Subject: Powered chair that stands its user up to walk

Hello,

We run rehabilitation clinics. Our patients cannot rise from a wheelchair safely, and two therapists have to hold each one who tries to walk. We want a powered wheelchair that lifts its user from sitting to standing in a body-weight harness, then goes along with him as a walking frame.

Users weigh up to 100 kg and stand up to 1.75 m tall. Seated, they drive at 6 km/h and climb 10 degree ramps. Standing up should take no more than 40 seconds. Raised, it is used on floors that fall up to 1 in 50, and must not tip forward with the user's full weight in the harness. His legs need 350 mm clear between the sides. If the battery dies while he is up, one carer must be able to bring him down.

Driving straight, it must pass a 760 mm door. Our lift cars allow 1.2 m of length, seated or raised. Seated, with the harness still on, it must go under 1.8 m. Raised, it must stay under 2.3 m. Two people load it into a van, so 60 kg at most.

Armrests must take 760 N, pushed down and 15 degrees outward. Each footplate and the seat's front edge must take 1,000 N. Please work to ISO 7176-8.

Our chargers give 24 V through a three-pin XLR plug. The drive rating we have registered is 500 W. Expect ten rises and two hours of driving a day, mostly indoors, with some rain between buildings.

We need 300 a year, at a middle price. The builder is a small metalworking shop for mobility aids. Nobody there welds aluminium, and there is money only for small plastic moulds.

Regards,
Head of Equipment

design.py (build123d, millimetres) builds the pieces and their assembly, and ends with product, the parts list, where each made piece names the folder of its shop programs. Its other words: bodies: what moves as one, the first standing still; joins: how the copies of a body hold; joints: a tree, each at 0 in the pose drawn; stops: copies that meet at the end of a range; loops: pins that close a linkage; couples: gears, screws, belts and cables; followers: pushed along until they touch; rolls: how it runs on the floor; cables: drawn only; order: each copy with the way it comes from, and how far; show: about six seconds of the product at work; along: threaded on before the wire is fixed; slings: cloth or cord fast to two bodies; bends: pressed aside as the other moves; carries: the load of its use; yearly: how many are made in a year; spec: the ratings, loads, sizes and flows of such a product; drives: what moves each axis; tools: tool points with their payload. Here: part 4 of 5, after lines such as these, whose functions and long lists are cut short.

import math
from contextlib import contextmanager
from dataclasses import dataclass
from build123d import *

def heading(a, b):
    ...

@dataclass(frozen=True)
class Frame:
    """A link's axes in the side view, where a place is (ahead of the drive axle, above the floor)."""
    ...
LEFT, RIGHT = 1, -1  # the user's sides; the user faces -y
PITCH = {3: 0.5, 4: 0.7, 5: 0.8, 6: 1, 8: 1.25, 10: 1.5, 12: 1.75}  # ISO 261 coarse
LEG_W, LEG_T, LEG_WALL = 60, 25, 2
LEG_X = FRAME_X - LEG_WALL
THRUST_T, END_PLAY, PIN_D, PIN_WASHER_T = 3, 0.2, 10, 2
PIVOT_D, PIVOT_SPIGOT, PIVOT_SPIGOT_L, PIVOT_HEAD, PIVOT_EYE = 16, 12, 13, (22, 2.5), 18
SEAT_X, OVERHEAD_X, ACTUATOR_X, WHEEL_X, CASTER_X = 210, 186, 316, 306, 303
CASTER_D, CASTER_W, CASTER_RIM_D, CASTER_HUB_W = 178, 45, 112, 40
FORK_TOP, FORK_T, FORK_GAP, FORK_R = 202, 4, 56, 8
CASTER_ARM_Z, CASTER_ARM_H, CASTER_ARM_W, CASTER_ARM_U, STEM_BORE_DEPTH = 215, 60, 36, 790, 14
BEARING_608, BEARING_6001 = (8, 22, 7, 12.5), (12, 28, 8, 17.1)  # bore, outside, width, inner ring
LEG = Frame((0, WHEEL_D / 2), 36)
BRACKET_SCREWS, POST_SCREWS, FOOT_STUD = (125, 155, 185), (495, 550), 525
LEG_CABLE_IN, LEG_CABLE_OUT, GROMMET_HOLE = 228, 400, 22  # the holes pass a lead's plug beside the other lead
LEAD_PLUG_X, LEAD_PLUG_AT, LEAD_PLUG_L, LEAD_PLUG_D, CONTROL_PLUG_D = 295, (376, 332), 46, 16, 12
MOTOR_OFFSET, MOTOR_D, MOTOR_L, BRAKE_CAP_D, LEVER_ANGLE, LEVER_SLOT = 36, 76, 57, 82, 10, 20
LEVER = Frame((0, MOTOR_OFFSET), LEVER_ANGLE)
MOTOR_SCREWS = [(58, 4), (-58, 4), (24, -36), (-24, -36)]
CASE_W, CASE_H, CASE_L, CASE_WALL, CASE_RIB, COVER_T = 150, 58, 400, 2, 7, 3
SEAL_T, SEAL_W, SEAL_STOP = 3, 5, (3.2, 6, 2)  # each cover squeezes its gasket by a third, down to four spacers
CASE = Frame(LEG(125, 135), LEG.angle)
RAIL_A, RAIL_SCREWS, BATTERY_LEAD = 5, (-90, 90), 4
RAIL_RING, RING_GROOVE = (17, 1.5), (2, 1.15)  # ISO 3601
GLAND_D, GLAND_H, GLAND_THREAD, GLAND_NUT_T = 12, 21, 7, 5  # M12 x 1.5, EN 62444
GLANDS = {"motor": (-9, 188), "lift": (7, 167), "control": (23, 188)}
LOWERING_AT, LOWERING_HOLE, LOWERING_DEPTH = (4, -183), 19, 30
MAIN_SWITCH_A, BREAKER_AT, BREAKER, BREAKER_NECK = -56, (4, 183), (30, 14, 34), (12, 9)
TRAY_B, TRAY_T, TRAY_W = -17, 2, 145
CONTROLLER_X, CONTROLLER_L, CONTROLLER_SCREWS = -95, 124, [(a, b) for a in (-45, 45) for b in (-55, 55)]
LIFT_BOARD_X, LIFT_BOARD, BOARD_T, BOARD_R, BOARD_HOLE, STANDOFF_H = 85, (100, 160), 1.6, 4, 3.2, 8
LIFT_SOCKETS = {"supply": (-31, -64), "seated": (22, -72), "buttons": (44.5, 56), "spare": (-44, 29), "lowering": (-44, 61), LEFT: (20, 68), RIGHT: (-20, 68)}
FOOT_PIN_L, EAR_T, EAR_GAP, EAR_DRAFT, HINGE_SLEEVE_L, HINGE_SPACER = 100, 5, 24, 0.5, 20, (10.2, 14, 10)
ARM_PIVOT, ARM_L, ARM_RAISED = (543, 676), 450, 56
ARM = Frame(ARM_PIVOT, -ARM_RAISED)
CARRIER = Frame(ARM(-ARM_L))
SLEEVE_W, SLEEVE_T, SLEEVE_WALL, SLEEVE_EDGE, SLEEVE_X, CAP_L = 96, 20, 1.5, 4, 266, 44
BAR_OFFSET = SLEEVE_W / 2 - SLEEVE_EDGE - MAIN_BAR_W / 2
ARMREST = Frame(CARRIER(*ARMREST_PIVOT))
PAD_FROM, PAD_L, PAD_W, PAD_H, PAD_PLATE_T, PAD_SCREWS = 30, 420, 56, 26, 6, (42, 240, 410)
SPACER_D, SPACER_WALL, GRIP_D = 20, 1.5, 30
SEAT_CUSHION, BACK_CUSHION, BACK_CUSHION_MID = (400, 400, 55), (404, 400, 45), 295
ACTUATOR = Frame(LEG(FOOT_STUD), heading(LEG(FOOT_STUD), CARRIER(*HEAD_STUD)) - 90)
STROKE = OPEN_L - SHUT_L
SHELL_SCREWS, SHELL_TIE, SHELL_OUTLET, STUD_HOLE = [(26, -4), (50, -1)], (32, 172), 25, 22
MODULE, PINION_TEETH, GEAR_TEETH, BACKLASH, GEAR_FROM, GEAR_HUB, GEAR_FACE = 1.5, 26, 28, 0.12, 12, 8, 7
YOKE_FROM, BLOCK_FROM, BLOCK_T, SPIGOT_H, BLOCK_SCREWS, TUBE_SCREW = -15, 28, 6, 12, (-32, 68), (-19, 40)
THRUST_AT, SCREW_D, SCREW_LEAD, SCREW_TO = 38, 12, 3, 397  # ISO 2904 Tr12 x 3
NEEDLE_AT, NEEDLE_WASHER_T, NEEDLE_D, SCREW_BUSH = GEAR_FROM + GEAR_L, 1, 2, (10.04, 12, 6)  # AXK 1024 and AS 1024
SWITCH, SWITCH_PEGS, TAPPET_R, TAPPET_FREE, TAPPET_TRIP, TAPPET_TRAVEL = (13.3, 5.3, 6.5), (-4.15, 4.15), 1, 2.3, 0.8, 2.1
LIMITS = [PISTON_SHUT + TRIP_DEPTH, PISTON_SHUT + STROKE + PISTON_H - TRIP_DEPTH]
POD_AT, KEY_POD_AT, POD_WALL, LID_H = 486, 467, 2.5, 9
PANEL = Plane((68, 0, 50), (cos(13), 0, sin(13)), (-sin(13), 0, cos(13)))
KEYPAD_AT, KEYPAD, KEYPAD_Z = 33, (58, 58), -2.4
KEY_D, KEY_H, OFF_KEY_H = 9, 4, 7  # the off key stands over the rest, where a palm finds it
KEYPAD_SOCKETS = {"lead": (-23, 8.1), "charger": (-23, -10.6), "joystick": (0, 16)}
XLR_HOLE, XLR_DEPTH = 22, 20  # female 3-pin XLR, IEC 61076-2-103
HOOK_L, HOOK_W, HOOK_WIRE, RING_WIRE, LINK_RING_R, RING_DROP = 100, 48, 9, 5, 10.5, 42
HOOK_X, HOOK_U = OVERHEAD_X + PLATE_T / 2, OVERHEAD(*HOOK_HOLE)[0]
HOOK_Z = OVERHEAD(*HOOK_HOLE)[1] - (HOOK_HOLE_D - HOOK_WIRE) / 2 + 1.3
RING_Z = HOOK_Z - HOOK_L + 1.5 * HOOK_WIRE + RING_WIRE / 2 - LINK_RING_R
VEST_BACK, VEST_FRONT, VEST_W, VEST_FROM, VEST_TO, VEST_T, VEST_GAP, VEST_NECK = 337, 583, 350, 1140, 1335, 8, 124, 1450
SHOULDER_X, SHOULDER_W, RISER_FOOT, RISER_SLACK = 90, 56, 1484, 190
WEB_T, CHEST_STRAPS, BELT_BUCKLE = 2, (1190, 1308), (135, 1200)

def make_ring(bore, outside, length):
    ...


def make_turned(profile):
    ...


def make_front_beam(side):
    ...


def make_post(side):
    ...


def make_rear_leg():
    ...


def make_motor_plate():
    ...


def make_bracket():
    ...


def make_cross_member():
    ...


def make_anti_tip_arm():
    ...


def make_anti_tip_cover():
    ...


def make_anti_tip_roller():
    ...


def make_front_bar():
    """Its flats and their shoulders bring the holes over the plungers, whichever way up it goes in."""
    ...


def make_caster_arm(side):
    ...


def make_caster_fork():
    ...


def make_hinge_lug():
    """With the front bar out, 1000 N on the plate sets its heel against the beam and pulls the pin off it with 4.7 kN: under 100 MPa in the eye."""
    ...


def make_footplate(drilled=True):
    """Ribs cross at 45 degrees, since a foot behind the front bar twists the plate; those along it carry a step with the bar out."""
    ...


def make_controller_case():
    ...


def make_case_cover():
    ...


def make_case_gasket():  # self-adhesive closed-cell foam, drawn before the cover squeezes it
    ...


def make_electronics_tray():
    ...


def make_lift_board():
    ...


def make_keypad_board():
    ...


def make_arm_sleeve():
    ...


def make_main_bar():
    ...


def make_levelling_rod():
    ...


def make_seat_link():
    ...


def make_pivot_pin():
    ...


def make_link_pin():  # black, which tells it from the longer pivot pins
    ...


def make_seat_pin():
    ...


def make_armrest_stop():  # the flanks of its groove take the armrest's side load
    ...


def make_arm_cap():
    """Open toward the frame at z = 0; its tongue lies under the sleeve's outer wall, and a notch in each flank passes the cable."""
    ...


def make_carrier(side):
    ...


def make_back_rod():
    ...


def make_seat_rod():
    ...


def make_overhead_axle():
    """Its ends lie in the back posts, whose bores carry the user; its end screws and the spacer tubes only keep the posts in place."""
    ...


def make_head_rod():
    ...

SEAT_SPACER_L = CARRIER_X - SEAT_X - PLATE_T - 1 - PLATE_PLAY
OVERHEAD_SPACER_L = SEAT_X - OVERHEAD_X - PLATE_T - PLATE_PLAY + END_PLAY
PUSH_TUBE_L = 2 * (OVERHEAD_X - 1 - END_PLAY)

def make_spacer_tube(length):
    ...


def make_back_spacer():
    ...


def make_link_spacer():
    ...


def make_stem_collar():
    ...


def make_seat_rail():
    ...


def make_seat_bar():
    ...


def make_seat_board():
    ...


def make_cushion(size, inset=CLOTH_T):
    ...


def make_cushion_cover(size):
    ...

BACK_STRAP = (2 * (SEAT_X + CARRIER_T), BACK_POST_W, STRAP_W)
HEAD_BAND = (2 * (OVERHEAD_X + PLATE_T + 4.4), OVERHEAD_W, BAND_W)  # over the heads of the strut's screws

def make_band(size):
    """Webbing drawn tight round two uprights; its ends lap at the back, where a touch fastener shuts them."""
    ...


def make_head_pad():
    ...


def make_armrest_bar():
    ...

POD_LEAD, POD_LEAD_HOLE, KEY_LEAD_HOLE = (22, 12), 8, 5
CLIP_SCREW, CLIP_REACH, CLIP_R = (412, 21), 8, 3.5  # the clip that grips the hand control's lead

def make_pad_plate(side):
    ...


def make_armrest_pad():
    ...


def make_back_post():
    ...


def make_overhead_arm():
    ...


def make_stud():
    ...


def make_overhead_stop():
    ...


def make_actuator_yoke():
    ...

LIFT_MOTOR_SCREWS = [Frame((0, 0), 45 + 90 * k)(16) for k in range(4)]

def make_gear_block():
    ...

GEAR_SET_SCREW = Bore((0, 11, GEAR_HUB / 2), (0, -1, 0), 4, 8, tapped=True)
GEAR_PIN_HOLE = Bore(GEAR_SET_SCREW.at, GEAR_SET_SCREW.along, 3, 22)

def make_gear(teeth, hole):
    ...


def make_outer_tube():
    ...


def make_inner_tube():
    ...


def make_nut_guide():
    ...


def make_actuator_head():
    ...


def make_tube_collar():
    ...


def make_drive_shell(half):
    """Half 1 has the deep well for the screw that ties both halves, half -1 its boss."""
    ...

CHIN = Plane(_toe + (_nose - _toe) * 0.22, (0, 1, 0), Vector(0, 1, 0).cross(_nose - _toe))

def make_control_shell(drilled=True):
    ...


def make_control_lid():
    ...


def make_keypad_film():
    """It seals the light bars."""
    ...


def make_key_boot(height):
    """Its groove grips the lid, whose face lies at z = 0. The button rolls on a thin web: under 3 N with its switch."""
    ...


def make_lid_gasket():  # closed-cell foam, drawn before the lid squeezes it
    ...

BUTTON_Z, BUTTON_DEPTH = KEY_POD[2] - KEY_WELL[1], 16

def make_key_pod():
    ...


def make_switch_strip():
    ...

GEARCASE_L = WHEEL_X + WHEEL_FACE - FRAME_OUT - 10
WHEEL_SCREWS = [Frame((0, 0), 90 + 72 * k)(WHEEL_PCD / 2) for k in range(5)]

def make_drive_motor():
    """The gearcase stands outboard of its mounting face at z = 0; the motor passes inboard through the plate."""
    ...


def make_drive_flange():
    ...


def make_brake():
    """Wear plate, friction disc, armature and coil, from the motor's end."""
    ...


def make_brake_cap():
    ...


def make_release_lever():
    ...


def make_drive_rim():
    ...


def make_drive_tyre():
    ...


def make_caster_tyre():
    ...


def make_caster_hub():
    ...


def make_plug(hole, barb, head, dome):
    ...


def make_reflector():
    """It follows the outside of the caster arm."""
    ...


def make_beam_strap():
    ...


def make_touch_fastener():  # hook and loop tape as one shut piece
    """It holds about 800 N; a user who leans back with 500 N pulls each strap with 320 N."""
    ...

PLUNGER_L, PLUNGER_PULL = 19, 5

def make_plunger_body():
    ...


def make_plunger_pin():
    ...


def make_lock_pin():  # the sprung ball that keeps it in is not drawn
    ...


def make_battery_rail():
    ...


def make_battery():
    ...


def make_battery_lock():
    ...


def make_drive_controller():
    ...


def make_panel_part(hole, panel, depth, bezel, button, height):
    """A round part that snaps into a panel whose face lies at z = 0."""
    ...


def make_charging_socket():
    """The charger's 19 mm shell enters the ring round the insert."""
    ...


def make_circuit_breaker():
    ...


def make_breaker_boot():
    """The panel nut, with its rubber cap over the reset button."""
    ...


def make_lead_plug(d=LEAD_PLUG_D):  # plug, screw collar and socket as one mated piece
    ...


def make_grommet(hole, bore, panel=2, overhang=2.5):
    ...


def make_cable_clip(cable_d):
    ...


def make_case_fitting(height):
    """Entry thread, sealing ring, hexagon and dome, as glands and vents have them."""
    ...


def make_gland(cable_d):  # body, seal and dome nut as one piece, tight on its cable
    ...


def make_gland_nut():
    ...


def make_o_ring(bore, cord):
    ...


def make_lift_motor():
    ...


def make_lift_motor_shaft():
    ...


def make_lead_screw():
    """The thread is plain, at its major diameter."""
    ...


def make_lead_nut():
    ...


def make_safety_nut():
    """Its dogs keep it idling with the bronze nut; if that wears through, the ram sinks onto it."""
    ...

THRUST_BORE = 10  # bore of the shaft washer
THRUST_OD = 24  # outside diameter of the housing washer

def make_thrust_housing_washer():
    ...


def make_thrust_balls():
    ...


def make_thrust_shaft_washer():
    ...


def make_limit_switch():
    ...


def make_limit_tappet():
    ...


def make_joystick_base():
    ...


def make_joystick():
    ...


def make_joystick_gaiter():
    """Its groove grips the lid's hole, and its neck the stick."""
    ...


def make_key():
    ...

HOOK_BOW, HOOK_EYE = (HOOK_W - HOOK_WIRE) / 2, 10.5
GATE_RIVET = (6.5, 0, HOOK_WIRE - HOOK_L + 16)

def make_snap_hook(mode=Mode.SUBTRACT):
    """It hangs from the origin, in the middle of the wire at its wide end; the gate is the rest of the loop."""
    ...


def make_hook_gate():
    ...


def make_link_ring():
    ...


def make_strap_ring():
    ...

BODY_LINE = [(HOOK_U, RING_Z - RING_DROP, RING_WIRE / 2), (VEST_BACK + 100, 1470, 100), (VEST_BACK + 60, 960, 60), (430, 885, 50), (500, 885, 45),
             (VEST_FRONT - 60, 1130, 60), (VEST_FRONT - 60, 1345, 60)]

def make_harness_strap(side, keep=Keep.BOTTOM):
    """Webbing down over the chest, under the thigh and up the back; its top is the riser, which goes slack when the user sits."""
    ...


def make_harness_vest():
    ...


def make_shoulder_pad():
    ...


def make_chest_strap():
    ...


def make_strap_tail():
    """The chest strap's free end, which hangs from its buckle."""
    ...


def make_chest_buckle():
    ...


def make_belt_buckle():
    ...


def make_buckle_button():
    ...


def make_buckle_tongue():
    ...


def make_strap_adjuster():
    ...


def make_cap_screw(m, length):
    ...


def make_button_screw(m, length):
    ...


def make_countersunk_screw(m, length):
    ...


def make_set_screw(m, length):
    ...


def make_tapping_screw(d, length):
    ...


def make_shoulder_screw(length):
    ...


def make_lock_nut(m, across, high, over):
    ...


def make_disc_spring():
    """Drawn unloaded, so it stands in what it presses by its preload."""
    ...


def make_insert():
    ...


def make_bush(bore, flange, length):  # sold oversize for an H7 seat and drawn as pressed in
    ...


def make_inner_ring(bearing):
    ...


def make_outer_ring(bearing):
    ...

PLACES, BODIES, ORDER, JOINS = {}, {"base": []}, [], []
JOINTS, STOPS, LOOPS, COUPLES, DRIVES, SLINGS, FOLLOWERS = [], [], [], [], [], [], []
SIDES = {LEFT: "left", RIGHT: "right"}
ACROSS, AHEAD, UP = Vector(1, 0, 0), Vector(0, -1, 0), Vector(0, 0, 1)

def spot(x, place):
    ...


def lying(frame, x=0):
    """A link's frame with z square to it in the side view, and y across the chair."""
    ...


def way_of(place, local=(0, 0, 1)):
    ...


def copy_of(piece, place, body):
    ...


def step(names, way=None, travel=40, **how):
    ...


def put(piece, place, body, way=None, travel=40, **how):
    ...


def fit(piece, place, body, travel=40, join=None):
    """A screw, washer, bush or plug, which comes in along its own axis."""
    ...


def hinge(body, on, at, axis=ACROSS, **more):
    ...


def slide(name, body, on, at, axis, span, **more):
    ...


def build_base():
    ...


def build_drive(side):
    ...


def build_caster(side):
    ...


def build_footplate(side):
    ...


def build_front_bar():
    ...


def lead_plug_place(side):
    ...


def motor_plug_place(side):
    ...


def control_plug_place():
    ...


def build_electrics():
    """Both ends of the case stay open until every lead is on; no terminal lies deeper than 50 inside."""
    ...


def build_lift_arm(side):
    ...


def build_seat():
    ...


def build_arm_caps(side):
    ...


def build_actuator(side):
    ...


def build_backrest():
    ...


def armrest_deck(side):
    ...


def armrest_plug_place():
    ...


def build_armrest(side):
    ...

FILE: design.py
def build_harness():
    body = "overhead arms"
    chest = lambda x, z, t: Plane((x, -VEST_FRONT - t, z), ACROSS, AHEAD).location
    (u0, z0, r0), (u1, z1, r1) = BODY_LINE[-1], BODY_LINE[0]
    lean = heading((u0, z0), (u1, z1)) - math.degrees(math.acos((r0 - r1) / math.dist((u0, z0), (u1, z1))))
    riser = Frame((u0, z0), lean)
    rings = []
    for k, (side, hand) in enumerate(SIDES.items(), 1):
        place, out, gate = Pos(side * HOOK_X, -HOOK_U, HOOK_Z) * Rot(0, 0, 90 + 90 * side), ACROSS * side, f"{hand} hook gate"
        about = lambda drop, angle: {"at": list(place.position - UP * drop), "axis": [0, side, 0], "angle": angle}
        hook = put("Snap hook", place, body, turn=about(HOOK_BOW, 98), path=[list(out * 26), list(AHEAD * 40)])
        link, ring = step([copy_of(name, Pos(side * HOOK_X, -HOOK_U, RING_Z), body) for name in ("Link ring", "Strap ring")],
                          turn=about(HOOK_L - HOOK_WIRE - HOOK_EYE, 82), path=[list(UP * 20 - out * 3), list(AHEAD * 40)])
        hinge(gate, body, (place * Pos(GATE_RIVET)).position, way_of(place, (0, -1, 0)), range=[0, 18], holds_by=[hook, put("Hook gate", place, gate, AHEAD)])
        JOINS.extend([[hook, f"Overhead arm-{k}", "linked"], [link, hook, "linked"]])
        rings.append(ring)
    risers, straps = ([copy_of(f"{hand.title()} {name}", Location(), on) for hand in SIDES.values()] for name, on in (("riser", body), ("harness strap", "harness")))
    straps += [copy_of("Chest strap", chest(0, z, 0), "harness") for z in CHEST_STRAPS]
    pads = [copy_of("Shoulder pad", Frame((0, 0)).at(side * SHOULDER_X), "harness") for side in SIDES]
    step([copy_of("Harness vest", Location(), "harness"), *risers, *straps, *pads], in_place="threaded")
    for z in CHEST_STRAPS:
        fit("Chest buckle", chest(0, z, WEB_T), "harness")
        fit("Strap tail", chest(0, z, WEB_T), "harness")
    for side, strap, lower, ring in zip(SIDES, risers, straps, rings):
        adjuster = Plane(spot(side * 147, riser(r0 + WEB_T, 85)), ACROSS, way_of(riser.at(0), (1, 0, 0))).location * Rot(0, 0, -6 * side)
        fit("Strap adjuster", adjuster, "harness")
        step([copy_of(name, chest(side * BELT_BUCKLE[0], BELT_BUCKLE[1], WEB_T), "harness") for name in ("Belt buckle", "Buckle button", "Buckle tongue")], AHEAD)
        JOINS.extend([[strap, ring, "tie"], [strap, lower, "sew"]])  # the webbing runs through the ring as a closed loop
        SLINGS.append([strap, body, "harness"])
    # The risers are drawn let out. They are pulled snug while the user sits, so that they carry him as the seat turns away, and the lift is
    # stopped when he is upright. He hangs, or stands on the floor under the hooks; the footplates lie ahead of the casters and only rest his feet.
    slide("harness", "harness", body, spot(0, (HOOK_U, RISER_FOOT)), UP, [0, RISER_SLACK])
    FOLLOWERS.append({"joint": "harness", "between": [straps[0], "Seat cover-1"], "toward": -1})


def build_chair():
    build_base()
    build_electrics()
    for build in (build_drive, build_caster, build_footplate, build_lift_arm):
        for side in SIDES:
            build(side)
    build_front_bar()
    build_seat()
    for side in SIDES:
        build_arm_caps(side)
        build_armrest(side)
    build_backrest()
    for side in SIDES:
        build_actuator(side)
    build_harness()


def copies(name, piece):
    return [place * piece for place in PLACES[name]]


build_chair()


# ---------------------------------------------------------------- wiring

CABLES = []


def via(body, place, *points):
    """Points on a cable's way, given in that place's coordinates."""
    return [[body, list((place * Pos(*p)).position)] for p in points]


def beside(body, frame, side, *points):
    """Points (along, square to the link, out from the middle of the chair)."""
    return [[body, list(spot(side * x, frame(a, b)))] for a, b, x in points]


def cable(d, *runs, colour="black"):
    CABLES.append({"d": d, "finish": f"{colour} rubber", "through": [point for run in runs for point in run]})


def in_case(*points):
    return via("base", lying(CASE), *points)


def lift_socket(name, *onward):
    a, b = LIFT_SOCKETS[name]
    return in_case((a, LIFT_BOARD_X + b, TRAY_B + STANDOFF_H + BOARD_T), (a, LIFT_BOARD_X + b, -1), *onward)


def out_through(name, side):
    a, y = GLANDS[name]
    return in_case(*[(a, side * y, up - CASE_H / 2) for up in (GLAND_THREAD, -5, -GLAND_H)])


CONTROLLER_IN, CONTROLLER_OUT = CONTROLLER_X + CONTROLLER_L / 2, CONTROLLER_X - CONTROLLER_L / 2


def wire_case():
    lead, back, breaker = -BATTERY_LEAD, CASE_W / 2 - CASE_WALL - BREAKER[2], -BREAKER_AT[1]
    cable(4.3, in_case((8, lead, CASE_H / 2), (8, lead, 21), (22, lead, 9), (44, -8, 14), (58, -30, 17), (58, -120, 19), (50, -156, 19), (30, -166, 18), (22, -176, 16),
                       (28, breaker, 14), (back, breaker, 14)), colour="red")
    cable(4.3, in_case((back, breaker, -2), (30, breaker + 2, -2), (24, -172, -3), (28, CONTROLLER_OUT, -3)), colour="red")
    cable(4.3, in_case((2, lead, CASE_H / 2), (2, lead, 19), (16, -10, 3), (42, -16, 4), (56, -38, 6), (56, -130, 7), (54, -160, 7), (44, -170, 7), (35, -165, 7), (34, CONTROLLER_OUT, 7)))
    for e, colour in ((1, "red"), (-1, "black")):
        cable(1.6, in_case((MAIN_SWITCH_A, 3.5 * e, 7), (MAIN_SWITCH_A + 2, 3.5 * e - 2, 0), (-42, 2 * e - 22, -4), (-24, 2 * e - 20, -2), (-8 - e, e - 12, 8), (RAIL_A - e, lead - 4.4, 19),
                           (RAIL_A - e, lead - 4, CASE_H / 2)), colour="grey")
        a, y = LIFT_SOCKETS["spare"][0], LIFT_BOARD_X + LIFT_SOCKETS["spare"][1] + 2 * e
        cable(2.4, in_case(*[(RAIL_A + 1.3 * e, lead + 4, up) for up in (CASE_H / 2, 20)], (2 * e - 2, 9, 13), (2 * e - 20, 34, 14), (2 * e - 38, 70, 16), (a + 1.5 * e, y - 10, 14), (a, y, 2),
                           (a, y, TRAY_B + STANDOFF_H + BOARD_T)), colour=colour)
    up, y = LOWERING_AT[0], -LOWERING_AT[1]
    cable(5, lift_socket("lowering", (-40, 151, 12), (-28, 162, 12), (-20, 172, 7), (-26, y - 2, up), (LOWERING_DEPTH - CASE_W / 2, y, up)), colour="grey")
    cable(5, lift_socket("supply", (-30, 10, 18), (-26, -14, 16), (-24, CONTROLLER_IN, 9)), colour="red")
    cable(3, lift_socket("seated", (24, 6, 16), (28, -8, 21), (28, -22, 14), (28, CONTROLLER_IN, 11)), colour="grey")


def wire_wheel_motor(side):
    across = [(-28, CONTROLLER_OUT, 4), (-28, -172, 4), (-33, -186, 4), (-46, -191, 4), (-59, -186, 3), (-64, -172, 2), (-63, -90, -2), (-65, 0, -6), (-63, 60, -4), (-62, 115, 6), (-56, 150, 18), (-38, 174, 20), (-18, 186, 13)]
    start = [(-9, CONTROLLER_OUT, 6), (-9, -170, 5)] if side == RIGHT else across
    cable(7, in_case(*start, (-9, side * 185, -7)), out_through("motor", side), via("base", motor_plug_place(side), (0, 0, 0)))
    cable(7, via("base", motor_plug_place(side), (0, 0, LEAD_PLUG_L)), beside("base", LEG, side, (*LEVER(66, -5), 218), (*LEVER(52, -1), 220), (*LEVER(MOTOR_D / 2), 220)))
    cable(2.5, beside("base", LEG, side, (*LEVER(BRAKE_CAP_D / 2), 193), (*LEVER(49), 195), (*LEVER(52), 203), (*LEVER(48), 211), (*LEVER(MOTOR_D / 2), 213)))


def wire_actuator(side):
    body, base = f"{SIDES[side]} actuator", lying(ACTUATOR, side * ACTUATOR_X)
    start = [(20, 154, 10), (17, 162, 17), (11, 171, 10)] if side == LEFT else [(-20, 138, 19), (-16, 100, 22), (-10, 20, 22), (-10, -40, 20), (-6, -135, 20), (-3, -158, 19), (2, -170, 10)]
    cable(5, lift_socket(side, *start, (7, side * 170, -6)), out_through("lift", side), in_case((12, side * 170, -78), (40, side * 188, -126), (84, side * 220, -137)),
          beside("base", LEG, side, (LEG_CABLE_IN, -2.6, LEG_X + 1), (LEG_CABLE_IN + 22, -5, 259), (310, -12, 255), (LEG_CABLE_OUT - 22, -5, 252), (LEG_CABLE_OUT, -2.6, LEG_X + LEG_T - 1),
                 (LEG_CABLE_OUT + 1, -14, 284)),
          via("base", lead_plug_place(side), (0, 0, -22), (0, 0, 0)))
    cable(5, via("base", lead_plug_place(side), (0, 0, LEAD_PLUG_L), (0, 0, LEAD_PLUG_L + 14)),
          via(body, base, (SHELL_OUTLET, 0, -54), (SHELL_OUTLET + 0.3, 0, -35), (SHELL_OUTLET - 0.4, 0.3, -28), (29, 9, -20), (35, 15, -11), (38.5, 16, -2), (56, 17, 14), (67.5, 15, 32), (66, 17, 70), (61, 17, 128), (53, 13, 150)))
    (low, high), flank = LIMITS, SWITCH[1] / 2
    for y, onward in ((-1.4, [(-22, 7, low - 5), (-22, flank, low - 5)]), (0, [(-21, 7, low + 2), (-22, flank, low + 5)]),
                      (1.4, [(-22, 9, 55), (-23, 6, 70), (-23, 5.5, 200), (-23, 5.5, high - 2), (-22, flank, high + 5)])):
        cable(1.2, via(body, base, (28, 13, 149 + y), (23 + y, 19, 136), (22 + y, 20.5, 80), (8, 20.5, 56 + 2 * y), (-11, 21.5, 51 + y), (TUBE_SCREW[0], 17, 51 + y), *onward), colour="blue")
    cable(1.2, via(body, base, (-22, -flank, low - 5), (-23, -5.5, low + 2), (-23, -5.5, 200), (-23, -5.5, high - 14), (-22, -flank, high - 5)), colour="blue")


def wire_hand_control():
    body, deck = "right armrest", armrest_deck(RIGHT)
    pod = deck * Pos(POD_AT, 0)
    panel = pod * PANEL.location
    socket = lambda name: via(body, panel * Pos(KEYPAD_AT, 0), (*KEYPAD_SOCKETS[name], KEYPAD_Z), (*KEYPAD_SOCKETS[name], -8))
    edge, (a, b) = -BAR_OFFSET - SLEEVE_W / 2, POD_LEAD
    cable(2.5, socket("joystick"), via(body, panel, (22, 21, -16), (-10, 24, -14), (-28, 23, -14), (-36, 16, -14)), colour="grey")
    cable(3, socket("charger"), via(body, panel, (7, -9, -16)), via(body, panel * CHIN.location, (-4, 0, -XLR_DEPTH)), colour="red")
    clipped = [(CLIP_SCREW[0] + k, CLIP_SCREW[1] - CLIP_REACH, -PAD_PLATE_T - CLIP_R) for k in (12, 5, -5, -12)]
    fork = via(body, deck, (442, 14, -13), *clipped)
    cable(5, socket("lead"), via(body, panel, (6, 6, -16), (-6, 1, -21)), via(body, pod, (50, 3, 20), (30, 10, 13), (a, b, 6), (a, b, -2), (a, b, -11), (10, b + 2, -22)), via(body, deck, (470, 18, -18)),
          fork, via(body, armrest_plug_place(), (0, 0, 0)))
    cable(3, via(body, armrest_plug_place(), (0, 0, 0)), fork, via(body, deck, (KEY_POD_AT - 8, b, -16), (KEY_POD_AT, b, -10), (KEY_POD_AT, b, -4), (KEY_POD_AT, b, BUTTON_Z - BUTTON_DEPTH)), colour="grey")
    for k in (2, -2):
        cable(1.2, via(body, deck, *[(KEY_POD_AT + k, y, BUTTON_Z - BUTTON_DEPTH - drop) for y, drop in ((b - 3, 0), (4, 2.5), (-4, 2.5), (3 - b, 0))]), colour="grey")
    cable(5, via(body, armrest_plug_place(), (0, 0, LEAD_PLUG_L)), beside(body, ARMREST, RIGHT, (290, 9, 262), (240, 10, 264), (110, 10, 263), (55, 7, 243)),
          beside("carrier", CARRIER, RIGHT, (-15, 178, 238), (-65, 182, 238), (-100, 130, 250), (-115, 40, 266), (-135, -45, 274), (-115, -80, 274)),  # lowering takes up this loop
          beside("right lift arm", ARM, RIGHT, (10 - ARM_L, edge - 20, 274), (22 - ARM_L, edge + 1, 274), (42 - ARM_L, edge + 8, 274), *[(a, edge + 8, 274) for a in (70 - ARM_L, -ARM_L / 2, -70)],
                 (-42, edge + 8, 274), (-22, edge + 1, 274), (-20, edge - 24, 274)),
          beside("base", LEG, RIGHT, (610, 46, 274), (FOOT_STUD, 22, 272), (470, 14, 274), (LEG_CABLE_OUT + 16, 6, 280), (LEG_CABLE_OUT, 2.6, LEG_X + LEG_T - 1), (LEG_CABLE_OUT - 22, 5, 252), (310, 12, 255),
                 (LEG_CABLE_IN + 22, 5, 259), (LEG_CABLE_IN, 2.6, LEG_X + 1)),
          in_case((84, -222, -131)), via("base", control_plug_place(), (0, 0, LEAD_PLUG_L + 12), (0, 0, LEAD_PLUG_L)))
    gland = out_through("control", RIGHT)
    cable(5, in_case((14, CONTROLLER_OUT, 5), (14, -169, 5), (17, -182, -1), (22, -187, -12)), gland, via("base", control_plug_place(), (0, 0, 0)))
    cable(3, lift_socket("buttons", (50, 130, 14), (62, 90, 14), (66, 0, 12), (66, -130, 12), (60, -168, 22), (36, -194, 23), (20, -195, 12), (21, -193, -6)), gland[:1], colour="grey")


wire_case()
wire_hand_control()
for _side in SIDES:
    wire_wheel_motor(_side)
    wire_actuator(_side)

if __name__ == "__main__":
    assembly = Compound(children=[
        *copies("Left front beam", make_front_beam(LEFT)),  # Left front beam
        *copies("Right front beam", make_front_beam(RIGHT)),  # Right front beam
        *copies("Left post", make_post(LEFT)),  # Left post
        *copies("Right post", make_post(RIGHT)),  # Right post
        *copies("Rear leg", make_rear_leg()),  # Rear leg
        *copies("Motor plate", make_motor_plate()),  # Motor plate
        *copies("Bracket", make_bracket()),  # Bracket
        *copies("Cross member", make_cross_member()),  # Cross member
        *copies("Anti-tip arm", make_anti_tip_arm()),  # Anti-tip arm
        *copies("Anti-tip cover", make_anti_tip_cover()),  # Anti-tip cover
        *copies("Anti-tip roller", make_anti_tip_roller()),  # Anti-tip roller
        *copies("Front bar", make_front_bar()),  # Front bar
        *copies("Left caster arm", make_caster_arm(LEFT)),  # Left caster arm
        *copies("Right caster arm", make_caster_arm(RIGHT)),  # Right caster arm
        *copies("Caster fork", make_caster_fork()),  # Caster fork
        *copies("Stem collar", make_stem_collar()),  # Stem collar
        *copies("Hinge lug", make_hinge_lug()),  # Hinge lug
        *copies("Footplate", make_footplate()),  # Footplate
        *copies("Controller case", make_controller_case()),  # Controller case
        *copies("Case cover", make_case_cover()),  # Case cover
        *copies("Electronics tray", make_electronics_tray()),  # Electronics tray
        *copies("Lift board", make_lift_board()),  # Lift board
        *copies("Keypad board", make_keypad_board()),  # Keypad board
        *copies("Arm sleeve", make_arm_sleeve()),  # Arm sleeve
        *copies("Main bar", make_main_bar()),  # Main bar
        *copies("Levelling rod", make_levelling_rod()),  # Levelling rod
        *copies("Arm cap", make_arm_cap()),  # Arm cap
        *copies("Left carrier", make_carrier(LEFT)),  # Left carrier
        *copies("Right carrier", make_carrier(RIGHT)),  # Right carrier
        *copies("Seat link", make_seat_link()),  # Seat link
        *copies("Seat rod", make_seat_rod()),  # Seat rod
        *copies("Back rod", make_back_rod()),  # Back rod
        *copies("Overhead axle", make_overhead_axle()),  # Overhead axle
        *copies("Head rod", make_head_rod()),  # Head rod
        *copies("Seat spacer", make_spacer_tube(SEAT_SPACER_L)),  # Seat spacer
        *copies("Overhead spacer", make_spacer_tube(OVERHEAD_SPACER_L)),  # Overhead spacer
        *copies("Push bar tube", make_spacer_tube(PUSH_TUBE_L)),  # Push bar tube
        *copies("Back spacer", make_back_spacer()),  # Back spacer
        *copies("Link spacer", make_link_spacer()),  # Link spacer
        *copies("Seat rail", make_seat_rail()),  # Seat rail
        *copies("Seat bar", make_seat_bar()),  # Seat bar
        *copies("Seat board", make_seat_board()),  # Seat board
        *copies("Seat foam", make_cushion(SEAT_CUSHION)),  # Seat foam
        *copies("Seat cover", make_cushion_cover(SEAT_CUSHION)),  # Seat cover
        *copies("Back foam", make_cushion(BACK_CUSHION)),  # Back foam
        *copies("Back cover", make_cushion_cover(BACK_CUSHION)),  # Back cover
        *copies("Back strap", make_band(BACK_STRAP)),  # Back strap
        *copies("Head band", make_band(HEAD_BAND)),  # Head band
        *copies("Head pad", make_head_pad()),  # Head pad
        *copies("Armrest bar", make_armrest_bar()),  # Armrest bar
        *copies("Pad plate", make_pad_plate(LEFT)),  # Pad plate
        *copies("Control plate", make_pad_plate(RIGHT)),  # Control plate
        *copies("Armrest pad", make_armrest_pad()),  # Armrest pad
        *copies("Back post", make_back_post()),  # Back post
        *copies("Overhead arm", make_overhead_arm()),  # Overhead arm
        *copies("Stud", make_stud()),  # Stud
        *copies("Pivot pin", make_pivot_pin()),  # Pivot pin
        *copies("Seat pin", make_seat_pin()),  # Seat pin
        *copies("Armrest stop", make_armrest_stop()),  # Armrest stop
        *copies("Overhead stop", make_overhead_stop()),  # Overhead stop
        *copies("Actuator yoke", make_actuator_yoke()),  # Actuator yoke
        *copies("Gear block", make_gear_block()),  # Gear block
        *copies("Screw gear", make_gear(GEAR_TEETH, GEAR_PIN_HOLE)),  # Screw gear
        *copies("Motor pinion", make_gear(PINION_TEETH, GEAR_SET_SCREW)),  # Motor pinion
        *copies("Outer tube", make_outer_tube()),  # Outer tube
        *copies("Inner tube", make_inner_tube()),  # Inner tube
        *copies("Nut guide", make_nut_guide()),  # Nut guide
        *copies("Actuator head", make_actuator_head()),  # Actuator head
        *copies("Tube collar", make_tube_collar()),  # Tube collar
        *copies("Drive shell", make_drive_shell(-1)),  # Drive shell
        *copies("Drive cover", make_drive_shell(1)),  # Drive cover
        *copies("Switch strip", make_switch_strip()),  # Switch strip
        *copies("Control shell", make_control_shell()),  # Control shell
        *copies("Control lid", make_control_lid()),  # Control lid
        *copies("Key pod", make_key_pod()),  # Key pod
        *copies("Keypad film", make_keypad_film()),  # Keypad film
        *copies("Lid gasket", make_lid_gasket()),  # Lid gasket
        *copies("Key boot", make_key_boot(KEY_H)),  # Key boot
        *copies("Off key boot", make_key_boot(OFF_KEY_H)),  # Off key boot
        *copies("Case gasket", make_case_gasket()),  # Case gasket
        *copies("Link pin", make_link_pin()),  # Link pin
        *copies("Drive motor", make_drive_motor()),  # Drive motor
        *copies("Drive flange", make_drive_flange()),  # Drive flange
        *copies("Brake", make_brake()),  # Brake
        *copies("Brake cap", make_brake_cap()),  # Brake cap
        *copies("Release lever", make_release_lever()),  # Release lever
        *copies("Drive rim", make_drive_rim()),  # Drive rim
        *copies("Drive tyre", make_drive_tyre()),  # Drive tyre
        *copies("Caster hub", make_caster_hub()),  # Caster hub
        *copies("Caster tyre", make_caster_tyre()),  # Caster tyre
        *copies("Stem cap", make_plug(BEARING_6001[1], 0.3, 34, 15)),  # Stem cap
        *copies("Shell plug", make_plug(STUD_HOLE, 0.4, 25, 1.2)),  # Shell plug
        *copies("Push bar grip", make_ring(SPACER_D - 0.6, GRIP_D, PUSH_TUBE_L - 2)),  # Push bar grip
        *copies("Reflector", make_reflector()),  # Reflector
        *copies("Beam strap", make_beam_strap()),  # Beam strap
        *copies("Touch fastener", make_touch_fastener()),  # Touch fastener
        *copies("Plunger body", make_plunger_body()),  # Plunger body
        *copies("Plunger pin", make_plunger_pin()),  # Plunger pin
        *copies("Lock pin", make_lock_pin()),  # Lock pin
        *copies("Battery", make_battery()),  # Battery
        *copies("Battery rail", make_battery_rail()),  # Battery rail
        *copies("Battery lock", make_battery_lock()),  # Battery lock
        *copies("Drive controller", make_drive_controller()),  # Drive controller
        *copies("Main switch", make_panel_part(20, CASE_WALL, 22, 25, 20, 7)),  # Main switch
        *copies("Circuit breaker", make_circuit_breaker()),  # Circuit breaker
        *copies("Breaker boot", make_breaker_boot()),  # Breaker boot
        *copies("Lift button", make_panel_part(12, POD_WALL, BUTTON_DEPTH, 15, 10, 4)),  # Lift button
        *copies("Charging socket", make_charging_socket()),  # Charging socket
        *copies("Lead plug", make_lead_plug()),  # Lead plug
        *copies("Motor plug", make_lead_plug()),  # Motor plug
        *copies("Control plug", make_lead_plug(CONTROL_PLUG_D)),  # Control plug
        *copies("Pod grommet", make_grommet(POD_LEAD_HOLE, 5.2, PAD_PLATE_T + POD_WALL, 1.5)),  # Pod grommet
        *copies("Cable clip", make_cable_clip(5)),  # Cable clip
        *copies("Key grommet", make_grommet(KEY_LEAD_HOLE, 3.2, PAD_PLATE_T, 1)),  # Key grommet
        *copies("Shell grommet", make_grommet(7, 5.2, 3)),  # Shell grommet
        *copies("Blind grommet", make_grommet(7, 0, 3)),  # Blind grommet
        *copies("Leg grommet", make_grommet(GROMMET_HOLE, 14)),  # Leg grommet
        *copies("Motor gland", make_gland(7)),  # Motor gland
        *copies("Lead gland", make_gland(5)),  # Lead gland
        *copies("Case vent", make_case_fitting(10)),  # Case vent
        *copies("Gland nut", make_gland_nut()),  # Gland nut
        *copies("Rail O-ring", make_o_ring(*RAIL_RING)),  # Rail O-ring
        *copies("Cover spacer", make_ring(*SEAL_STOP)),  # Cover spacer
        *copies("Lowering button", make_panel_part(LOWERING_HOLE, CASE_WALL, LOWERING_DEPTH, 22, 15, 3.5)),  # Lowering button
        *copies("Lift motor", make_lift_motor()),  # Lift motor
        *copies("Lift motor shaft", make_lift_motor_shaft()),  # Lift motor shaft
        *copies("Lead screw", make_lead_screw()),  # Lead screw
        *copies("Lead nut", make_lead_nut()),  # Lead nut
        *copies("Safety nut", make_safety_nut()),  # Safety nut
        *copies("Needle washer", make_ring(THRUST_BORE + 0.1, THRUST_OD, NEEDLE_WASHER_T)),  # Needle washer
        *copies("Needle cage", make_ring(THRUST_BORE + 0.1, THRUST_OD, NEEDLE_D)),  # Needle cage
        *copies("Screw bush", make_ring(*SCREW_BUSH)),  # Screw bush
        *copies("Thrust housing washer", make_thrust_housing_washer()),  # Thrust housing washer
        *copies("Thrust balls", make_thrust_balls()),  # Thrust balls
        *copies("Thrust shaft washer", make_thrust_shaft_washer()),  # Thrust shaft washer
        *copies("Limit switch", make_limit_switch()),  # Limit switch
        *copies("Limit tappet", make_limit_tappet()),  # Limit tappet
        *copies("Joystick base", make_joystick_base()),  # Joystick base
        *copies("Joystick", make_joystick()),  # Joystick
        *copies("Joystick gaiter", make_joystick_gaiter()),  # Joystick gaiter
        *copies("Key", make_key()),  # Key
        *copies("Snap hook", make_snap_hook()),  # Snap hook
        *copies("Hook gate", make_hook_gate()),  # Hook gate
        *copies("Link ring", make_link_ring()),  # Link ring
        *copies("Harness vest", make_harness_vest()),  # Harness vest
        *copies("Left harness strap", make_harness_strap(LEFT)),  # Left harness strap
        *copies("Right harness strap", make_harness_strap(RIGHT)),  # Right harness strap
        *copies("Left riser", make_harness_strap(LEFT, Keep.TOP)),  # Left riser
        *copies("Right riser", make_harness_strap(RIGHT, Keep.TOP)),  # Right riser
        *copies("Shoulder pad", make_shoulder_pad()),  # Shoulder pad
        *copies("Chest strap", make_chest_strap()),  # Chest strap
        *copies("Strap tail", make_strap_tail()),  # Strap tail
        *copies("Chest buckle", make_chest_buckle()),  # Chest buckle
        *copies("Belt buckle", make_belt_buckle()),  # Belt buckle
        *copies("Buckle button", make_buckle_button()),  # Buckle button
        *copies("Buckle tongue", make_buckle_tongue()),  # Buckle tongue
        *copies("Strap adjuster", make_strap_adjuster()),  # Strap adjuster
        *copies("Strap ring", make_strap_ring()),  # Strap ring
        *copies("Bush 12", make_bush(12, 20, 9)),  # Bush 12
        *copies("Bush 16", make_bush(16, 24, 12)),  # Bush 16
        *copies("Pivot bush", make_bush(PIVOT_D, 24, 10)),  # Pivot bush
        *copies("Thrust washer", make_ring(PIVOT_D + 0.3, 26, THRUST_T)),  # Thrust washer
        *copies("Shoulder screw 10x20", make_shoulder_screw(20)),  # Shoulder screw 10x20
        *copies("Shoulder screw 10x100", make_shoulder_screw(FOOT_PIN_L)),  # Shoulder screw 10x100
        *copies("Hinge sleeve", make_ring(10.3, 18, HINGE_SLEEVE_L)),  # Hinge sleeve
        *copies("Hinge spacer", make_ring(*HINGE_SPACER)),  # Hinge spacer
        *copies("Washer M10", make_ring(10.5, 20, PIN_WASHER_T)),  # Washer M10
        *copies("Disc spring", make_disc_spring()),  # Disc spring
        *copies("Stem spacer", make_ring(12.2, 16, CASTER_ARM_H - STEM_BORE_DEPTH - BEARING_6001[2])),  # Stem spacer
        *copies("Hub spacer", make_ring(8.2, 12, CASTER_HUB_W - 2 * BEARING_608[2])),  # Hub spacer
        *copies("Axle spacer", make_ring(8.2, 12, (FORK_GAP - CASTER_HUB_W) / 2)),  # Axle spacer
        *copies("Spring pin 3x30", make_ring(1.8, 3, 30)),  # Spring pin 3x30
        *copies("Coiled pin 3x22", make_turned([(0.7, -22), (1.5, -22), (1.5, 0), (0.7, 0)])),  # Coiled pin 3x22
        *copies("Washer M8", make_ring(8.4, 23, 4)),  # Washer M8
        *copies("Washer M6", make_ring(6.4, 18, 1.6)),  # Washer M6
        *copies("Bearing 608 outer ring", make_outer_ring(BEARING_608)),  # Bearing 608 outer ring
        *copies("Bearing 608 inner ring", make_inner_ring(BEARING_608)),  # Bearing 608 inner ring
        *copies("Bearing 6001 outer ring", make_outer_ring(BEARING_6001)),  # Bearing 6001 outer ring
        *copies("Bearing 6001 inner ring", make_inner_ring(BEARING_6001)),  # Bearing 6001 inner ring
        *copies("Lock nut M8", make_lock_nut(8, 13, 6.8, 9.2)),  # Lock nut M8
        *copies("Lock nut M12", make_lock_nut(12, 18, 10.8, 14.4)),  # Lock nut M12
        *copies("Insert M3", make_insert()),  # Insert M3
        *copies("Standoff", make_ring(3, 4.2, STANDOFF_H)),  # Standoff
        *copies("Cap screw M4x12", make_cap_screw(4, 12)),  # Cap screw M4x12
        *copies("Cap screw M5x8", make_cap_screw(5, 8)),  # Cap screw M5x8
        *copies("Cap screw M6x30", make_cap_screw(6, 30)),  # Cap screw M6x30
        *copies("Cap screw M6x40", make_cap_screw(6, 40)),  # Cap screw M6x40
        *copies("Cap screw M8x75", make_cap_screw(8, 75)),  # Cap screw M8x75
        *copies("Cap screw M12x90", make_cap_screw(12, 90)),  # Cap screw M12x90
        *copies("Button screw M3x6", make_button_screw(3, 6)),  # Button screw M3x6
        *copies("Button screw M3x8", make_button_screw(3, 8)),  # Button screw M3x8
        *copies("Button screw M3x12", make_button_screw(3, 12)),  # Button screw M3x12
        *copies("Button screw M4x8", make_button_screw(4, 8)),  # Button screw M4x8
        *copies("Button screw M4x16", make_button_screw(4, 16)),  # Button screw M4x16
        *copies("Button screw M5x25", make_button_screw(5, 25)),  # Button screw M5x25
        *copies("Button screw M6x12", make_button_screw(6, 12)),  # Button screw M6x12
        *copies("Button screw M6x16", make_button_screw(6, 16)),  # Button screw M6x16
        *copies("Button screw M6x20", make_button_screw(6, 20)),  # Button screw M6x20
        *copies("Button screw M8x20", make_button_screw(8, 20)),  # Button screw M8x20
        *copies("Button screw M8x25", make_button_screw(8, 25)),  # Button screw M8x25
        *copies("Button screw M8x30", make_button_screw(8, 30)),  # Button screw M8x30
        *copies("Countersunk screw M4x12", make_countersunk_screw(4, 12)),  # Countersunk screw M4x12
        *copies("Countersunk screw M6x20", make_countersunk_screw(6, 20)),  # Countersunk screw M6x20
        *copies("Countersunk screw M6x30", make_countersunk_screw(6, 30)),  # Countersunk screw M6x30
        *copies("Countersunk screw M8x20", make_countersunk_screw(8, 20)),  # Countersunk screw M8x20
        *copies("Countersunk screw M8x30", make_countersunk_screw(8, 30)),  # Countersunk screw M8x30
        *copies("Countersunk screw M10x55", make_countersunk_screw(10, 55)),  # Countersunk screw M10x55
        *copies("Set screw M4x8", make_set_screw(4, 8)),  # Set screw M4x8
        *copies("Tapping screw 2.9x9.5", make_tapping_screw(2.9, 9.5)),  # Tapping screw 2.9x9.5
        *copies("Tapping screw 3.5x13", make_tapping_screw(3.5, 13)),  # Tapping screw 3.5x13
    ])

ALLOY, PROFILE, SHEET = "aluminium 6061-T6", "aluminium 6063-T6", "aluminium 5052-H32"
GREY, SILVER, BLUE, DARK = "#737c88 anodised aluminium", "#d8d4d0 anodised aluminium", "#2f6cc0 anodised aluminium", "#202224 anodised aluminium"
BLACK, CLOTH = "black plastic", "#262626 fabric"

WHEEL_MOTOR = "brushless wheelchair gear motor 24 V 250 W, 25:1, 125 rpm, 16 N m, with Hall encoder and spring-applied brake 2 N m"
DRIVE_WHEEL, CASTER_WHEEL = "10 inch alloy wheel with solid tyre 254 x 58", "7 inch caster wheel with solid tyre 178 x 45"
LIFT_MOTOR = "planetary gear motor 42 mm, 24 V, 19:1, 310 rpm, 1.1 N m, two-channel encoder, hexagon socket in the shaft's end"
LEAD_SCREW = "lead screw Tr12x3, self-locking, with machined ends, bronze flange nut and steel safety nut"
THRUST_BEARING = "thrust ball bearing 51100, 10 x 24 x 9"
NEEDLE_BEARING = "needle thrust bearing AXK 1024 with two washers AS 1024, 10 x 24 x 4"
LIMIT_SWITCH = "sealed micro switch 13.3 x 5.3 x 6.5 with sprung plunger for a sliding cam, normally closed, 24 V 1 A"
BATTERY = "lithium battery 24 V 15.4 Ah with protection board (40 A, 75 A peak), thermistor and on-off input, key lock and contact rail"
JOYSTICK = "two-axis Hall joystick 5 V, spring centred, with gaiter"
PLUNGER = "index plunger M8 with pull ring, pin 5, travel 5"
CARABINER = "pear-shaped carabiner 100 x 9 with sprung gate, stainless, 15 kN"
HANGER = "welded delta ring 50 x 5 with link, stainless, 12 kN"
HARNESS = "gait training harness of padded fabric and webbing, 150 kg"


def bought(name, material, finish, grams, **more):
    return {"bought": name, "material": material, "finish": finish, "grams": grams, **more}


def tapped(points, m, start, end, male=False, pitch=None):
    return [{"male": male, "d": m, "pitch": pitch or PITCH[m], "from": [*p, start], "to": [*p, end]} for p in points]


GLAND_ENTRY = tapped([(0, 0)], GLAND_D, 0, -GLAND_THREAD, male=True, pitch=1.5)


def lifted(height):
    return {"left lift": height - STROKE, "right lift": height - STROKE}


product = {
    "name": "Wheeled standing mobility assist frame (gait training wheelchair)",
    "yearly": 300,
    "pieces": {
        "Left front beam": {"folder": "left_front_beam", "material": ALLOY, "finish": GREY},
        "Right front beam": {"folder": "right_front_beam", "material": ALLOY, "finish": GREY},
        "Left post": {"folder": "left_post", "material": ALLOY, "finish": GREY},
        "Right post": {"folder": "right_post", "material": ALLOY, "finish": GREY},
        "Rear leg": {"folder": "rear_leg", "material": ALLOY, "finish": GREY},
        "Motor plate": {"folder": "motor_plate", "material": ALLOY, "finish": GREY},
        "Bracket": {"folder": "bracket", "material": ALLOY, "finish": GREY},
        "Cross member": {"folder": "cross_member", "material": PROFILE, "finish": GREY},
        "Anti-tip arm": {"folder": "anti_tip_arm", "material": ALLOY, "finish": GREY},
        "Anti-tip cover": {"folder": "anti_tip_cover", "material": SHEET, "finish": GREY},
        "Anti-tip roller": {"folder": "anti_tip_roller", "material": "acetal (POM)", "finish": BLACK},
        "Front bar": {"folder": "front_bar", "material": "aluminium 7075-T6", "finish": GREY},
        "Left caster arm": {"folder": "left_caster_arm", "material": PROFILE, "finish": GREY},
        "Right caster arm": {"folder": "right_caster_arm", "material": PROFILE, "finish": GREY},
        "Caster fork": {"folder": "caster_fork", "material": "structural steel S355", "finish": "zinc steel"},
        "Stem collar": {"folder": "stem_collar", "material": ALLOY, "finish": SILVER},
        "Hinge lug": {"folder": "hinge_lug", "material": ALLOY, "finish": DARK},
        "Footplate": {"folder": "footplate", "material": "PA6-GF30", "finish": BLACK},
        "Controller case": {"folder": "controller_case", "material": PROFILE, "finish": BLUE},
        "Case cover": {"folder": "case_cover", "material": SHEET, "finish": BLUE},
        "Electronics tray": {"folder": "electronics_tray", "material": SHEET, "finish": "aluminium"},
        "Lift board": {"folder": "lift_board", "material": "FR4", "finish": "green plastic"},
        "Keypad board": {"folder": "keypad_board", "material": "FR4", "finish": "green plastic"},
        "Arm sleeve": {"folder": "arm_sleeve", "material": PROFILE, "finish": SILVER},
        "Main bar": {"folder": "main_bar", "material": ALLOY, "finish": SILVER},
        "Levelling rod": {"folder": "levelling_rod", "material": ALLOY, "finish": SILVER},
        "Arm cap": {"folder": "arm_cap", "material": "ASA", "finish": BLACK},
        "Left carrier": {"folder": "left_carrier", "material": ALLOY, "finish": GREY},
        "Right carrier": {"folder": "right_carrier", "material": ALLOY, "finish": GREY},
        "Seat link": {"folder": "seat_link", "material": ALLOY, "finish": GREY},
        "Seat rod": {"folder": "seat_rod", "material": ALLOY, "finish": GREY},
        "Back rod": {"folder": "back_rod", "material": ALLOY, "finish": GREY},
        "Overhead axle": {"folder": "overhead_axle", "material": ALLOY, "finish": GREY},
        "Head rod": {"folder": "head_rod", "material": ALLOY, "finish": GREY},
        "Seat spacer": {"folder": "seat_spacer", "material": PROFILE, "finish": GREY},
        "Overhead spacer": {"folder": "overhead_spacer", "material": PROFILE, "finish": GREY},
        "Push bar tube": {"folder": "push_bar_tube", "material": PROFILE, "finish": GREY},
        "Back spacer": {"folder": "back_spacer", "material": ALLOY, "finish": GREY},
        "Link spacer": {"folder": "link_spacer", "material": ALLOY, "finish": GREY},
        "Seat rail": {"folder": "seat_rail", "material": ALLOY, "finish": GREY},
        "Seat bar": {"folder": "seat_bar", "material": ALLOY, "finish": GREY},
        "Seat board": {"folder": "seat_board", "material": "plywood", "finish": "black paint"},
        "Seat foam": {"folder": "seat_foam", "material": "foam", "finish": "grey foam"},
        "Seat cover": {"folder": "seat_cover", "material": "fabric", "finish": CLOTH},
        "Back foam": {"folder": "back_foam", "material": "foam", "finish": "black foam"},
        "Back cover": {"folder": "back_cover", "material": "fabric", "finish": CLOTH},
        "Back strap": {"folder": "back_strap", "material": "fabric", "finish": CLOTH},
        "Head band": {"folder": "head_band", "material": "fabric", "finish": CLOTH},
        "Head pad": {"folder": "head_pad", "material": "foam", "finish": "black foam"},
        "Armrest bar": {"folder": "armrest_bar", "material": ALLOY, "finish": GREY},
        "Pad plate": {"folder": "pad_plate", "material": ALLOY, "finish": SILVER},
        "Control plate": {"folder": "control_plate", "material": ALLOY, "finish": SILVER},
        "Armrest pad": {"folder": "armrest_pad", "material": "foam", "finish": "black foam"},
        "Back post": {"folder": "back_post", "material": ALLOY, "finish": GREY},
        "Overhead arm": {"folder": "overhead_arm", "material": ALLOY, "finish": GREY},
        "Stud": {"folder": "stud", "material": "alloy steel 42CrMo4", "finish": "blackened steel"},
        "Pivot pin": {"folder": "pivot_pin", "material": "alloy steel 42CrMo4", "finish": "zinc steel"},
        "Seat pin": {"folder": "seat_pin", "material": "alloy steel 42CrMo4", "finish": "zinc steel"},
        "Armrest stop": {"folder": "armrest_stop", "material": "alloy steel 42CrMo4", "finish": "zinc steel"},
        "Overhead stop": {"folder": "overhead_stop", "material": "alloy steel 42CrMo4", "finish": "zinc steel"},
        "Actuator yoke": {"folder": "actuator_yoke", "material": ALLOY, "finish": "aluminium"},
        "Gear block": {"folder": "gear_block", "material": ALLOY, "finish": "aluminium"},
        "Screw gear": {"folder": "screw_gear", "material": "steel C45", "finish": "blackened steel"},
        "Motor pinion": {"folder": "motor_pinion", "material": "steel C45", "finish": "blackened steel"},
        "Outer tube": {"folder": "outer_tube", "material": PROFILE, "finish": SILVER},
        "Inner tube": {"folder": "inner_tube", "material": PROFILE, "finish": SILVER},
        "Nut guide": {"folder": "nut_guide", "material": "acetal (POM)", "finish": "white plastic"},
        "Actuator head": {"folder": "actuator_head", "material": ALLOY, "finish": DARK},
        "Tube collar": {"folder": "tube_collar", "material": "PA12", "finish": BLACK},
        "Drive shell": {"folder": "drive_shell", "material": "ASA", "finish": BLACK},
        "Drive cover": {"folder": "drive_cover", "material": "ASA", "finish": BLACK},
        "Switch strip": {"folder": "switch_strip", "material": "galvanised steel DX51D", "finish": "zinc steel"},
        "Control shell": {"folder": "control_shell", "material": "ASA", "finish": "#33383c plastic"},
        "Control lid": {"folder": "control_lid", "material": "ASA", "finish": "#33383c plastic"},
        "Key pod": {"folder": "key_pod", "material": "PA12", "finish": BLACK},
        "Keypad film": {"folder": "keypad_film", "material": "PET", "finish": "clear"},
        "Lid gasket": {"folder": "lid_gasket", "material": "foam", "finish": "black foam"},
        "Key boot": {"folder": "key_boot", "material": "silicone", "finish": "dark grey rubber"},
        "Off key boot": {"folder": "off_key_boot", "material": "silicone", "finish": "red rubber"},
        "Case gasket": {"folder": "case_gasket", "material": "foam", "finish": "black foam"},
        "Link pin": {"folder": "link_pin", "material": "alloy steel 42CrMo4", "finish": "blackened steel"},
        "Drive motor": bought(WHEEL_MOTOR, "aluminium, steel and copper", "dark grey paint", 1750, threads=tapped(MOTOR_SCREWS, 6, 0, 13)),
        "Drive flange": bought(WHEEL_MOTOR, "steel C45", "zinc steel", 340, threads=tapped(WHEEL_SCREWS, 6, GEARCASE_L + 10, GEARCASE_L + 0.5)),
        "Brake": bought(WHEEL_MOTOR, "steel and copper", "zinc steel", 560),
        "Brake cap": bought(WHEEL_MOTOR, "ABS", BLACK, 35),
        "Release lever": bought(WHEEL_MOTOR, "PA6", "red plastic", 5),
        "Drive rim": bought(DRIVE_WHEEL, "aluminium A356", SILVER, 480),
        "Drive tyre": bought(DRIVE_WHEEL, "polyurethane", "black rubber", 650),
        "Caster hub": bought(CASTER_WHEEL, "PA6-GF30", "#c4c8cc plastic", 140),
        "Caster tyre": bought(CASTER_WHEEL, "polyurethane", "black rubber", 290),
        "Stem cap": bought("domed rubber tube plug 28", "rubber EPDM", "black rubber", 5),
        "Shell plug": bought("hole plug 22", "PA6", BLACK, 1, flexible=True),
        "Push bar grip": bought("foam grip tube 20 x 30", "foam", "black foam", 25),
        "Reflector": bought("self-adhesive reflector 70 x 24", "acrylic", "#e0405a plastic", 3),
        "Beam strap": bought("touch-fastener band 25 mm", "fabric", CLOTH, 4, flexible=True),
        "Touch fastener": bought("sew-on touch fastener, hook and loop tape 50 x 200", "fabric", CLOTH, 6),
        "Plunger body": bought(PLUNGER, "stainless steel 303", "stainless steel", 10, threads=tapped([(0, 0)], 8, 0, PLUNGER_L, male=True)),
        "Plunger pin": bought(PLUNGER, "stainless steel 303", "stainless steel", 10),
        "Lock pin": bought("detent pin 10 x 40 with ring, hardened stainless", "stainless steel 420", "stainless steel", 38),
        "Battery": bought(BATTERY, "lithium cells in ABS", BLACK, 2250),
        "Battery rail": bought(BATTERY, "PA6-GF30", BLACK, 180),
        "Battery lock": bought(BATTERY, "zinc", DARK, 40),
        "Drive controller": bought("wheelchair controller for two brushless motors, 24 V 2 x 30 A peak, with main relay, brake outputs, 15 A auxiliary output, a driving signal, speed-limit and inhibit inputs, a stop input monitored by a 4k7 end resistor, and a serial hand control and charging port fused at 5 A", "aluminium and FR4", "aluminium", 420, threads=tapped(CONTROLLER_SCREWS, 4, 0, 7)),
        "Main switch": bought("sealed snap-in rocker switch for a 20 mm hole, with boot and panel gasket, on-off, 6 A, IP65", "PA6", "red plastic", 10),
        "Circuit breaker": bought("thermal circuit breaker (resettable fuse) 50 A 32 V, M12 x 1 neck", "bakelite", BLACK, 28, threads=tapped([(0, 0)], BREAKER_NECK[0], 0, BREAKER_NECK[1], male=True, pitch=1)),
        "Breaker boot": bought("panel nut M12 x 1 with sealing cap", "brass C360", BLACK, 4, threads=tapped([(0, 0)], BREAKER_NECK[0], 0, BREAKER_NECK[1] - 0.5, pitch=1)),
        "Lift button": bought("sealed momentary push button 12 mm, 24 V 1 A", "PA6", "grey plastic", 4),
        "Charging socket": bought("female XLR charging socket for a 22 mm hole, 3 pins, 24 V 5 A", "PA6", BLACK, 12),
        "Lead plug": bought("sealed in-line plug and socket, keyed, 2 power pins 10 A and 7 signal pins, moulded on its cable", "PA6", BLACK, 10),
        "Motor plug": bought("sealed in-line plug and socket, keyed, 3 power pins 30 A peak and 7 signal pins, moulded on its cable", "PA6", BLACK, 14),
        "Control plug": bought("sealed in-line plug and socket, keyed, 2 power pins 5 A and 6 signal pins, moulded on its cable", "PA6", BLACK, 7),
        "Pod grommet": bought("rubber grommet for an 8 mm hole and a 5 mm cable, 8.5 mm panel", "rubber EPDM", "black rubber", 0.6),
        "Cable clip": bought("nylon P-clip for a 5 mm cable and an M3 screw", "PA6", BLACK, 0.3),
        "Key grommet": bought("rubber grommet for a 5 mm hole and a 3 mm cable, 6 mm panel", "rubber EPDM", "black rubber", 0.2),
        "Shell grommet": bought("rubber grommet for a 7 mm hole and a 5 mm cable, 3 mm panel", "rubber EPDM", "black rubber", 0.5),
        "Blind grommet": bought("blind rubber grommet for a 7 mm hole, 3 mm panel", "rubber EPDM", "black rubber", 0.6),
        "Leg grommet": bought("split rubber grommet for a 22 mm hole, 22 x 14, 2 mm panel", "rubber EPDM", "black rubber", 2.4),
        "Motor gland": bought("nylon cable gland M12 x 1.5 for a 7 mm cable, IP68", "PA6", BLACK, 3.9, threads=GLAND_ENTRY),
        "Lead gland": bought("nylon cable gland M12 x 1.5 for a 5 mm cable, IP68", "PA6", BLACK, 3.9, threads=GLAND_ENTRY),
        "Case vent": bought("screw-in membrane vent M12 x 1.5, nylon, IP68", "PA6", BLACK, 2.5, threads=GLAND_ENTRY),
        "Gland nut": bought("gland locknut M12 x 1.5, nylon", "PA6", BLACK, 1, threads=tapped([(0, 0)], GLAND_D, 0, GLAND_NUT_T, pitch=1.5)),
        "Rail O-ring": {"bought": "ORING 17x1.5"},
        "Cover spacer": bought("round spacer M3 x 2, bore 3.2, outside 6, nylon", "PA6", BLACK, 0.05),
        "Lowering button": bought("sealed snap-in momentary push button 19 mm with panel gasket, two poles, 24 V 10 A, IP65", "PA6", "yellow plastic", 14),
        "Lift motor": bought(LIFT_MOTOR, "steel and zinc", "steel", 640, threads=tapped(LIFT_MOTOR_SCREWS, 4, 0, -8)),
        "Lift motor shaft": bought(LIFT_MOTOR, "steel C45", "steel", 12),
        "Lead screw": bought(LEAD_SCREW, "steel C45", "steel", 260, threads=tapped([(0, 0)], 6, SCREW_TO, SCREW_TO - 13)),
        "Lead nut": bought(LEAD_SCREW, "phosphor bronze", "bronze", 42),
        "Safety nut": bought(LEAD_SCREW, "steel C45", "steel", 9),
        "Needle washer": bought(NEEDLE_BEARING, "bearing steel 100Cr6", "ground steel", 3),
        "Needle cage": bought(NEEDLE_BEARING, "bearing steel 100Cr6", "ground steel", 3),
        "Screw bush": bought("wrapped plain bush 10 x 12 x 6, PTFE lined", "phosphor bronze", "bronze", 1.7),
        "Thrust housing washer": bought(THRUST_BEARING, "bearing steel 100Cr6", "ground steel", 7.4),
        "Thrust balls": bought(THRUST_BEARING, "bearing steel 100Cr6", "ground steel", 5),
        "Thrust shaft washer": bought(THRUST_BEARING, "bearing steel 100Cr6", "ground steel", 7.6),
        "Limit switch": bought(LIMIT_SWITCH, "PBT-GF30", BLACK, 0.7),
        "Limit tappet": bought(LIMIT_SWITCH, "acetal (POM)", "white plastic", 0.02),
        "Joystick base": bought(JOYSTICK, "PA6-GF30", BLACK, 45),
        "Joystick": bought(JOYSTICK, "PA6", BLACK, 20),
        "Joystick gaiter": bought(JOYSTICK, "rubber CR", "black rubber", 4, flexible=True),
        "Key": bought("tact switch 6 x 6, 9.5 high, 1.6 N, 12 V 50 mA", "PA6", "grey plastic", 0.4),
        "Snap hook": bought(CARABINER, "stainless steel 316", "chrome", 90),
        "Hook gate": bought(CARABINER, "stainless steel 316", "chrome", 20),
        "Link ring": bought(HANGER, "stainless steel 304", "chrome", 10),
        "Harness vest": bought(HARNESS, "fabric", CLOTH, 330),
        "Left harness strap": bought(HARNESS, "fabric", CLOTH, 85),
        "Right harness strap": bought(HARNESS, "fabric", CLOTH, 85),
        "Left riser": bought(HARNESS, "fabric", CLOTH, 45),
        "Right riser": bought(HARNESS, "fabric", CLOTH, 45),
        "Shoulder pad": bought(HARNESS, "fabric", "#85898b fabric", 25),
        "Chest strap": bought(HARNESS, "fabric", CLOTH, 15),
        "Strap tail": bought(HARNESS, "fabric", CLOTH, 4),
        "Chest buckle": bought(HARNESS, "acetal (POM)", BLACK, 28),
        "Belt buckle": bought(HARNESS, "steel and ABS", BLACK, 85),
        "Buckle button": bought(HARNESS, "ABS", "red plastic", 2),
        "Buckle tongue": bought(HARNESS, "stainless steel 304", "chrome", 22),
        "Strap adjuster": bought(HARNESS, "steel C45", "blackened steel", 50),
        "Strap ring": bought(HANGER, "stainless steel 304", "chrome", 34),
        "Bush 12": bought("flanged plain bush 12 x 14 x 9, flange 20, plastic", "filled pa6 with solid lubricant", "dark grey plastic", 0.8),
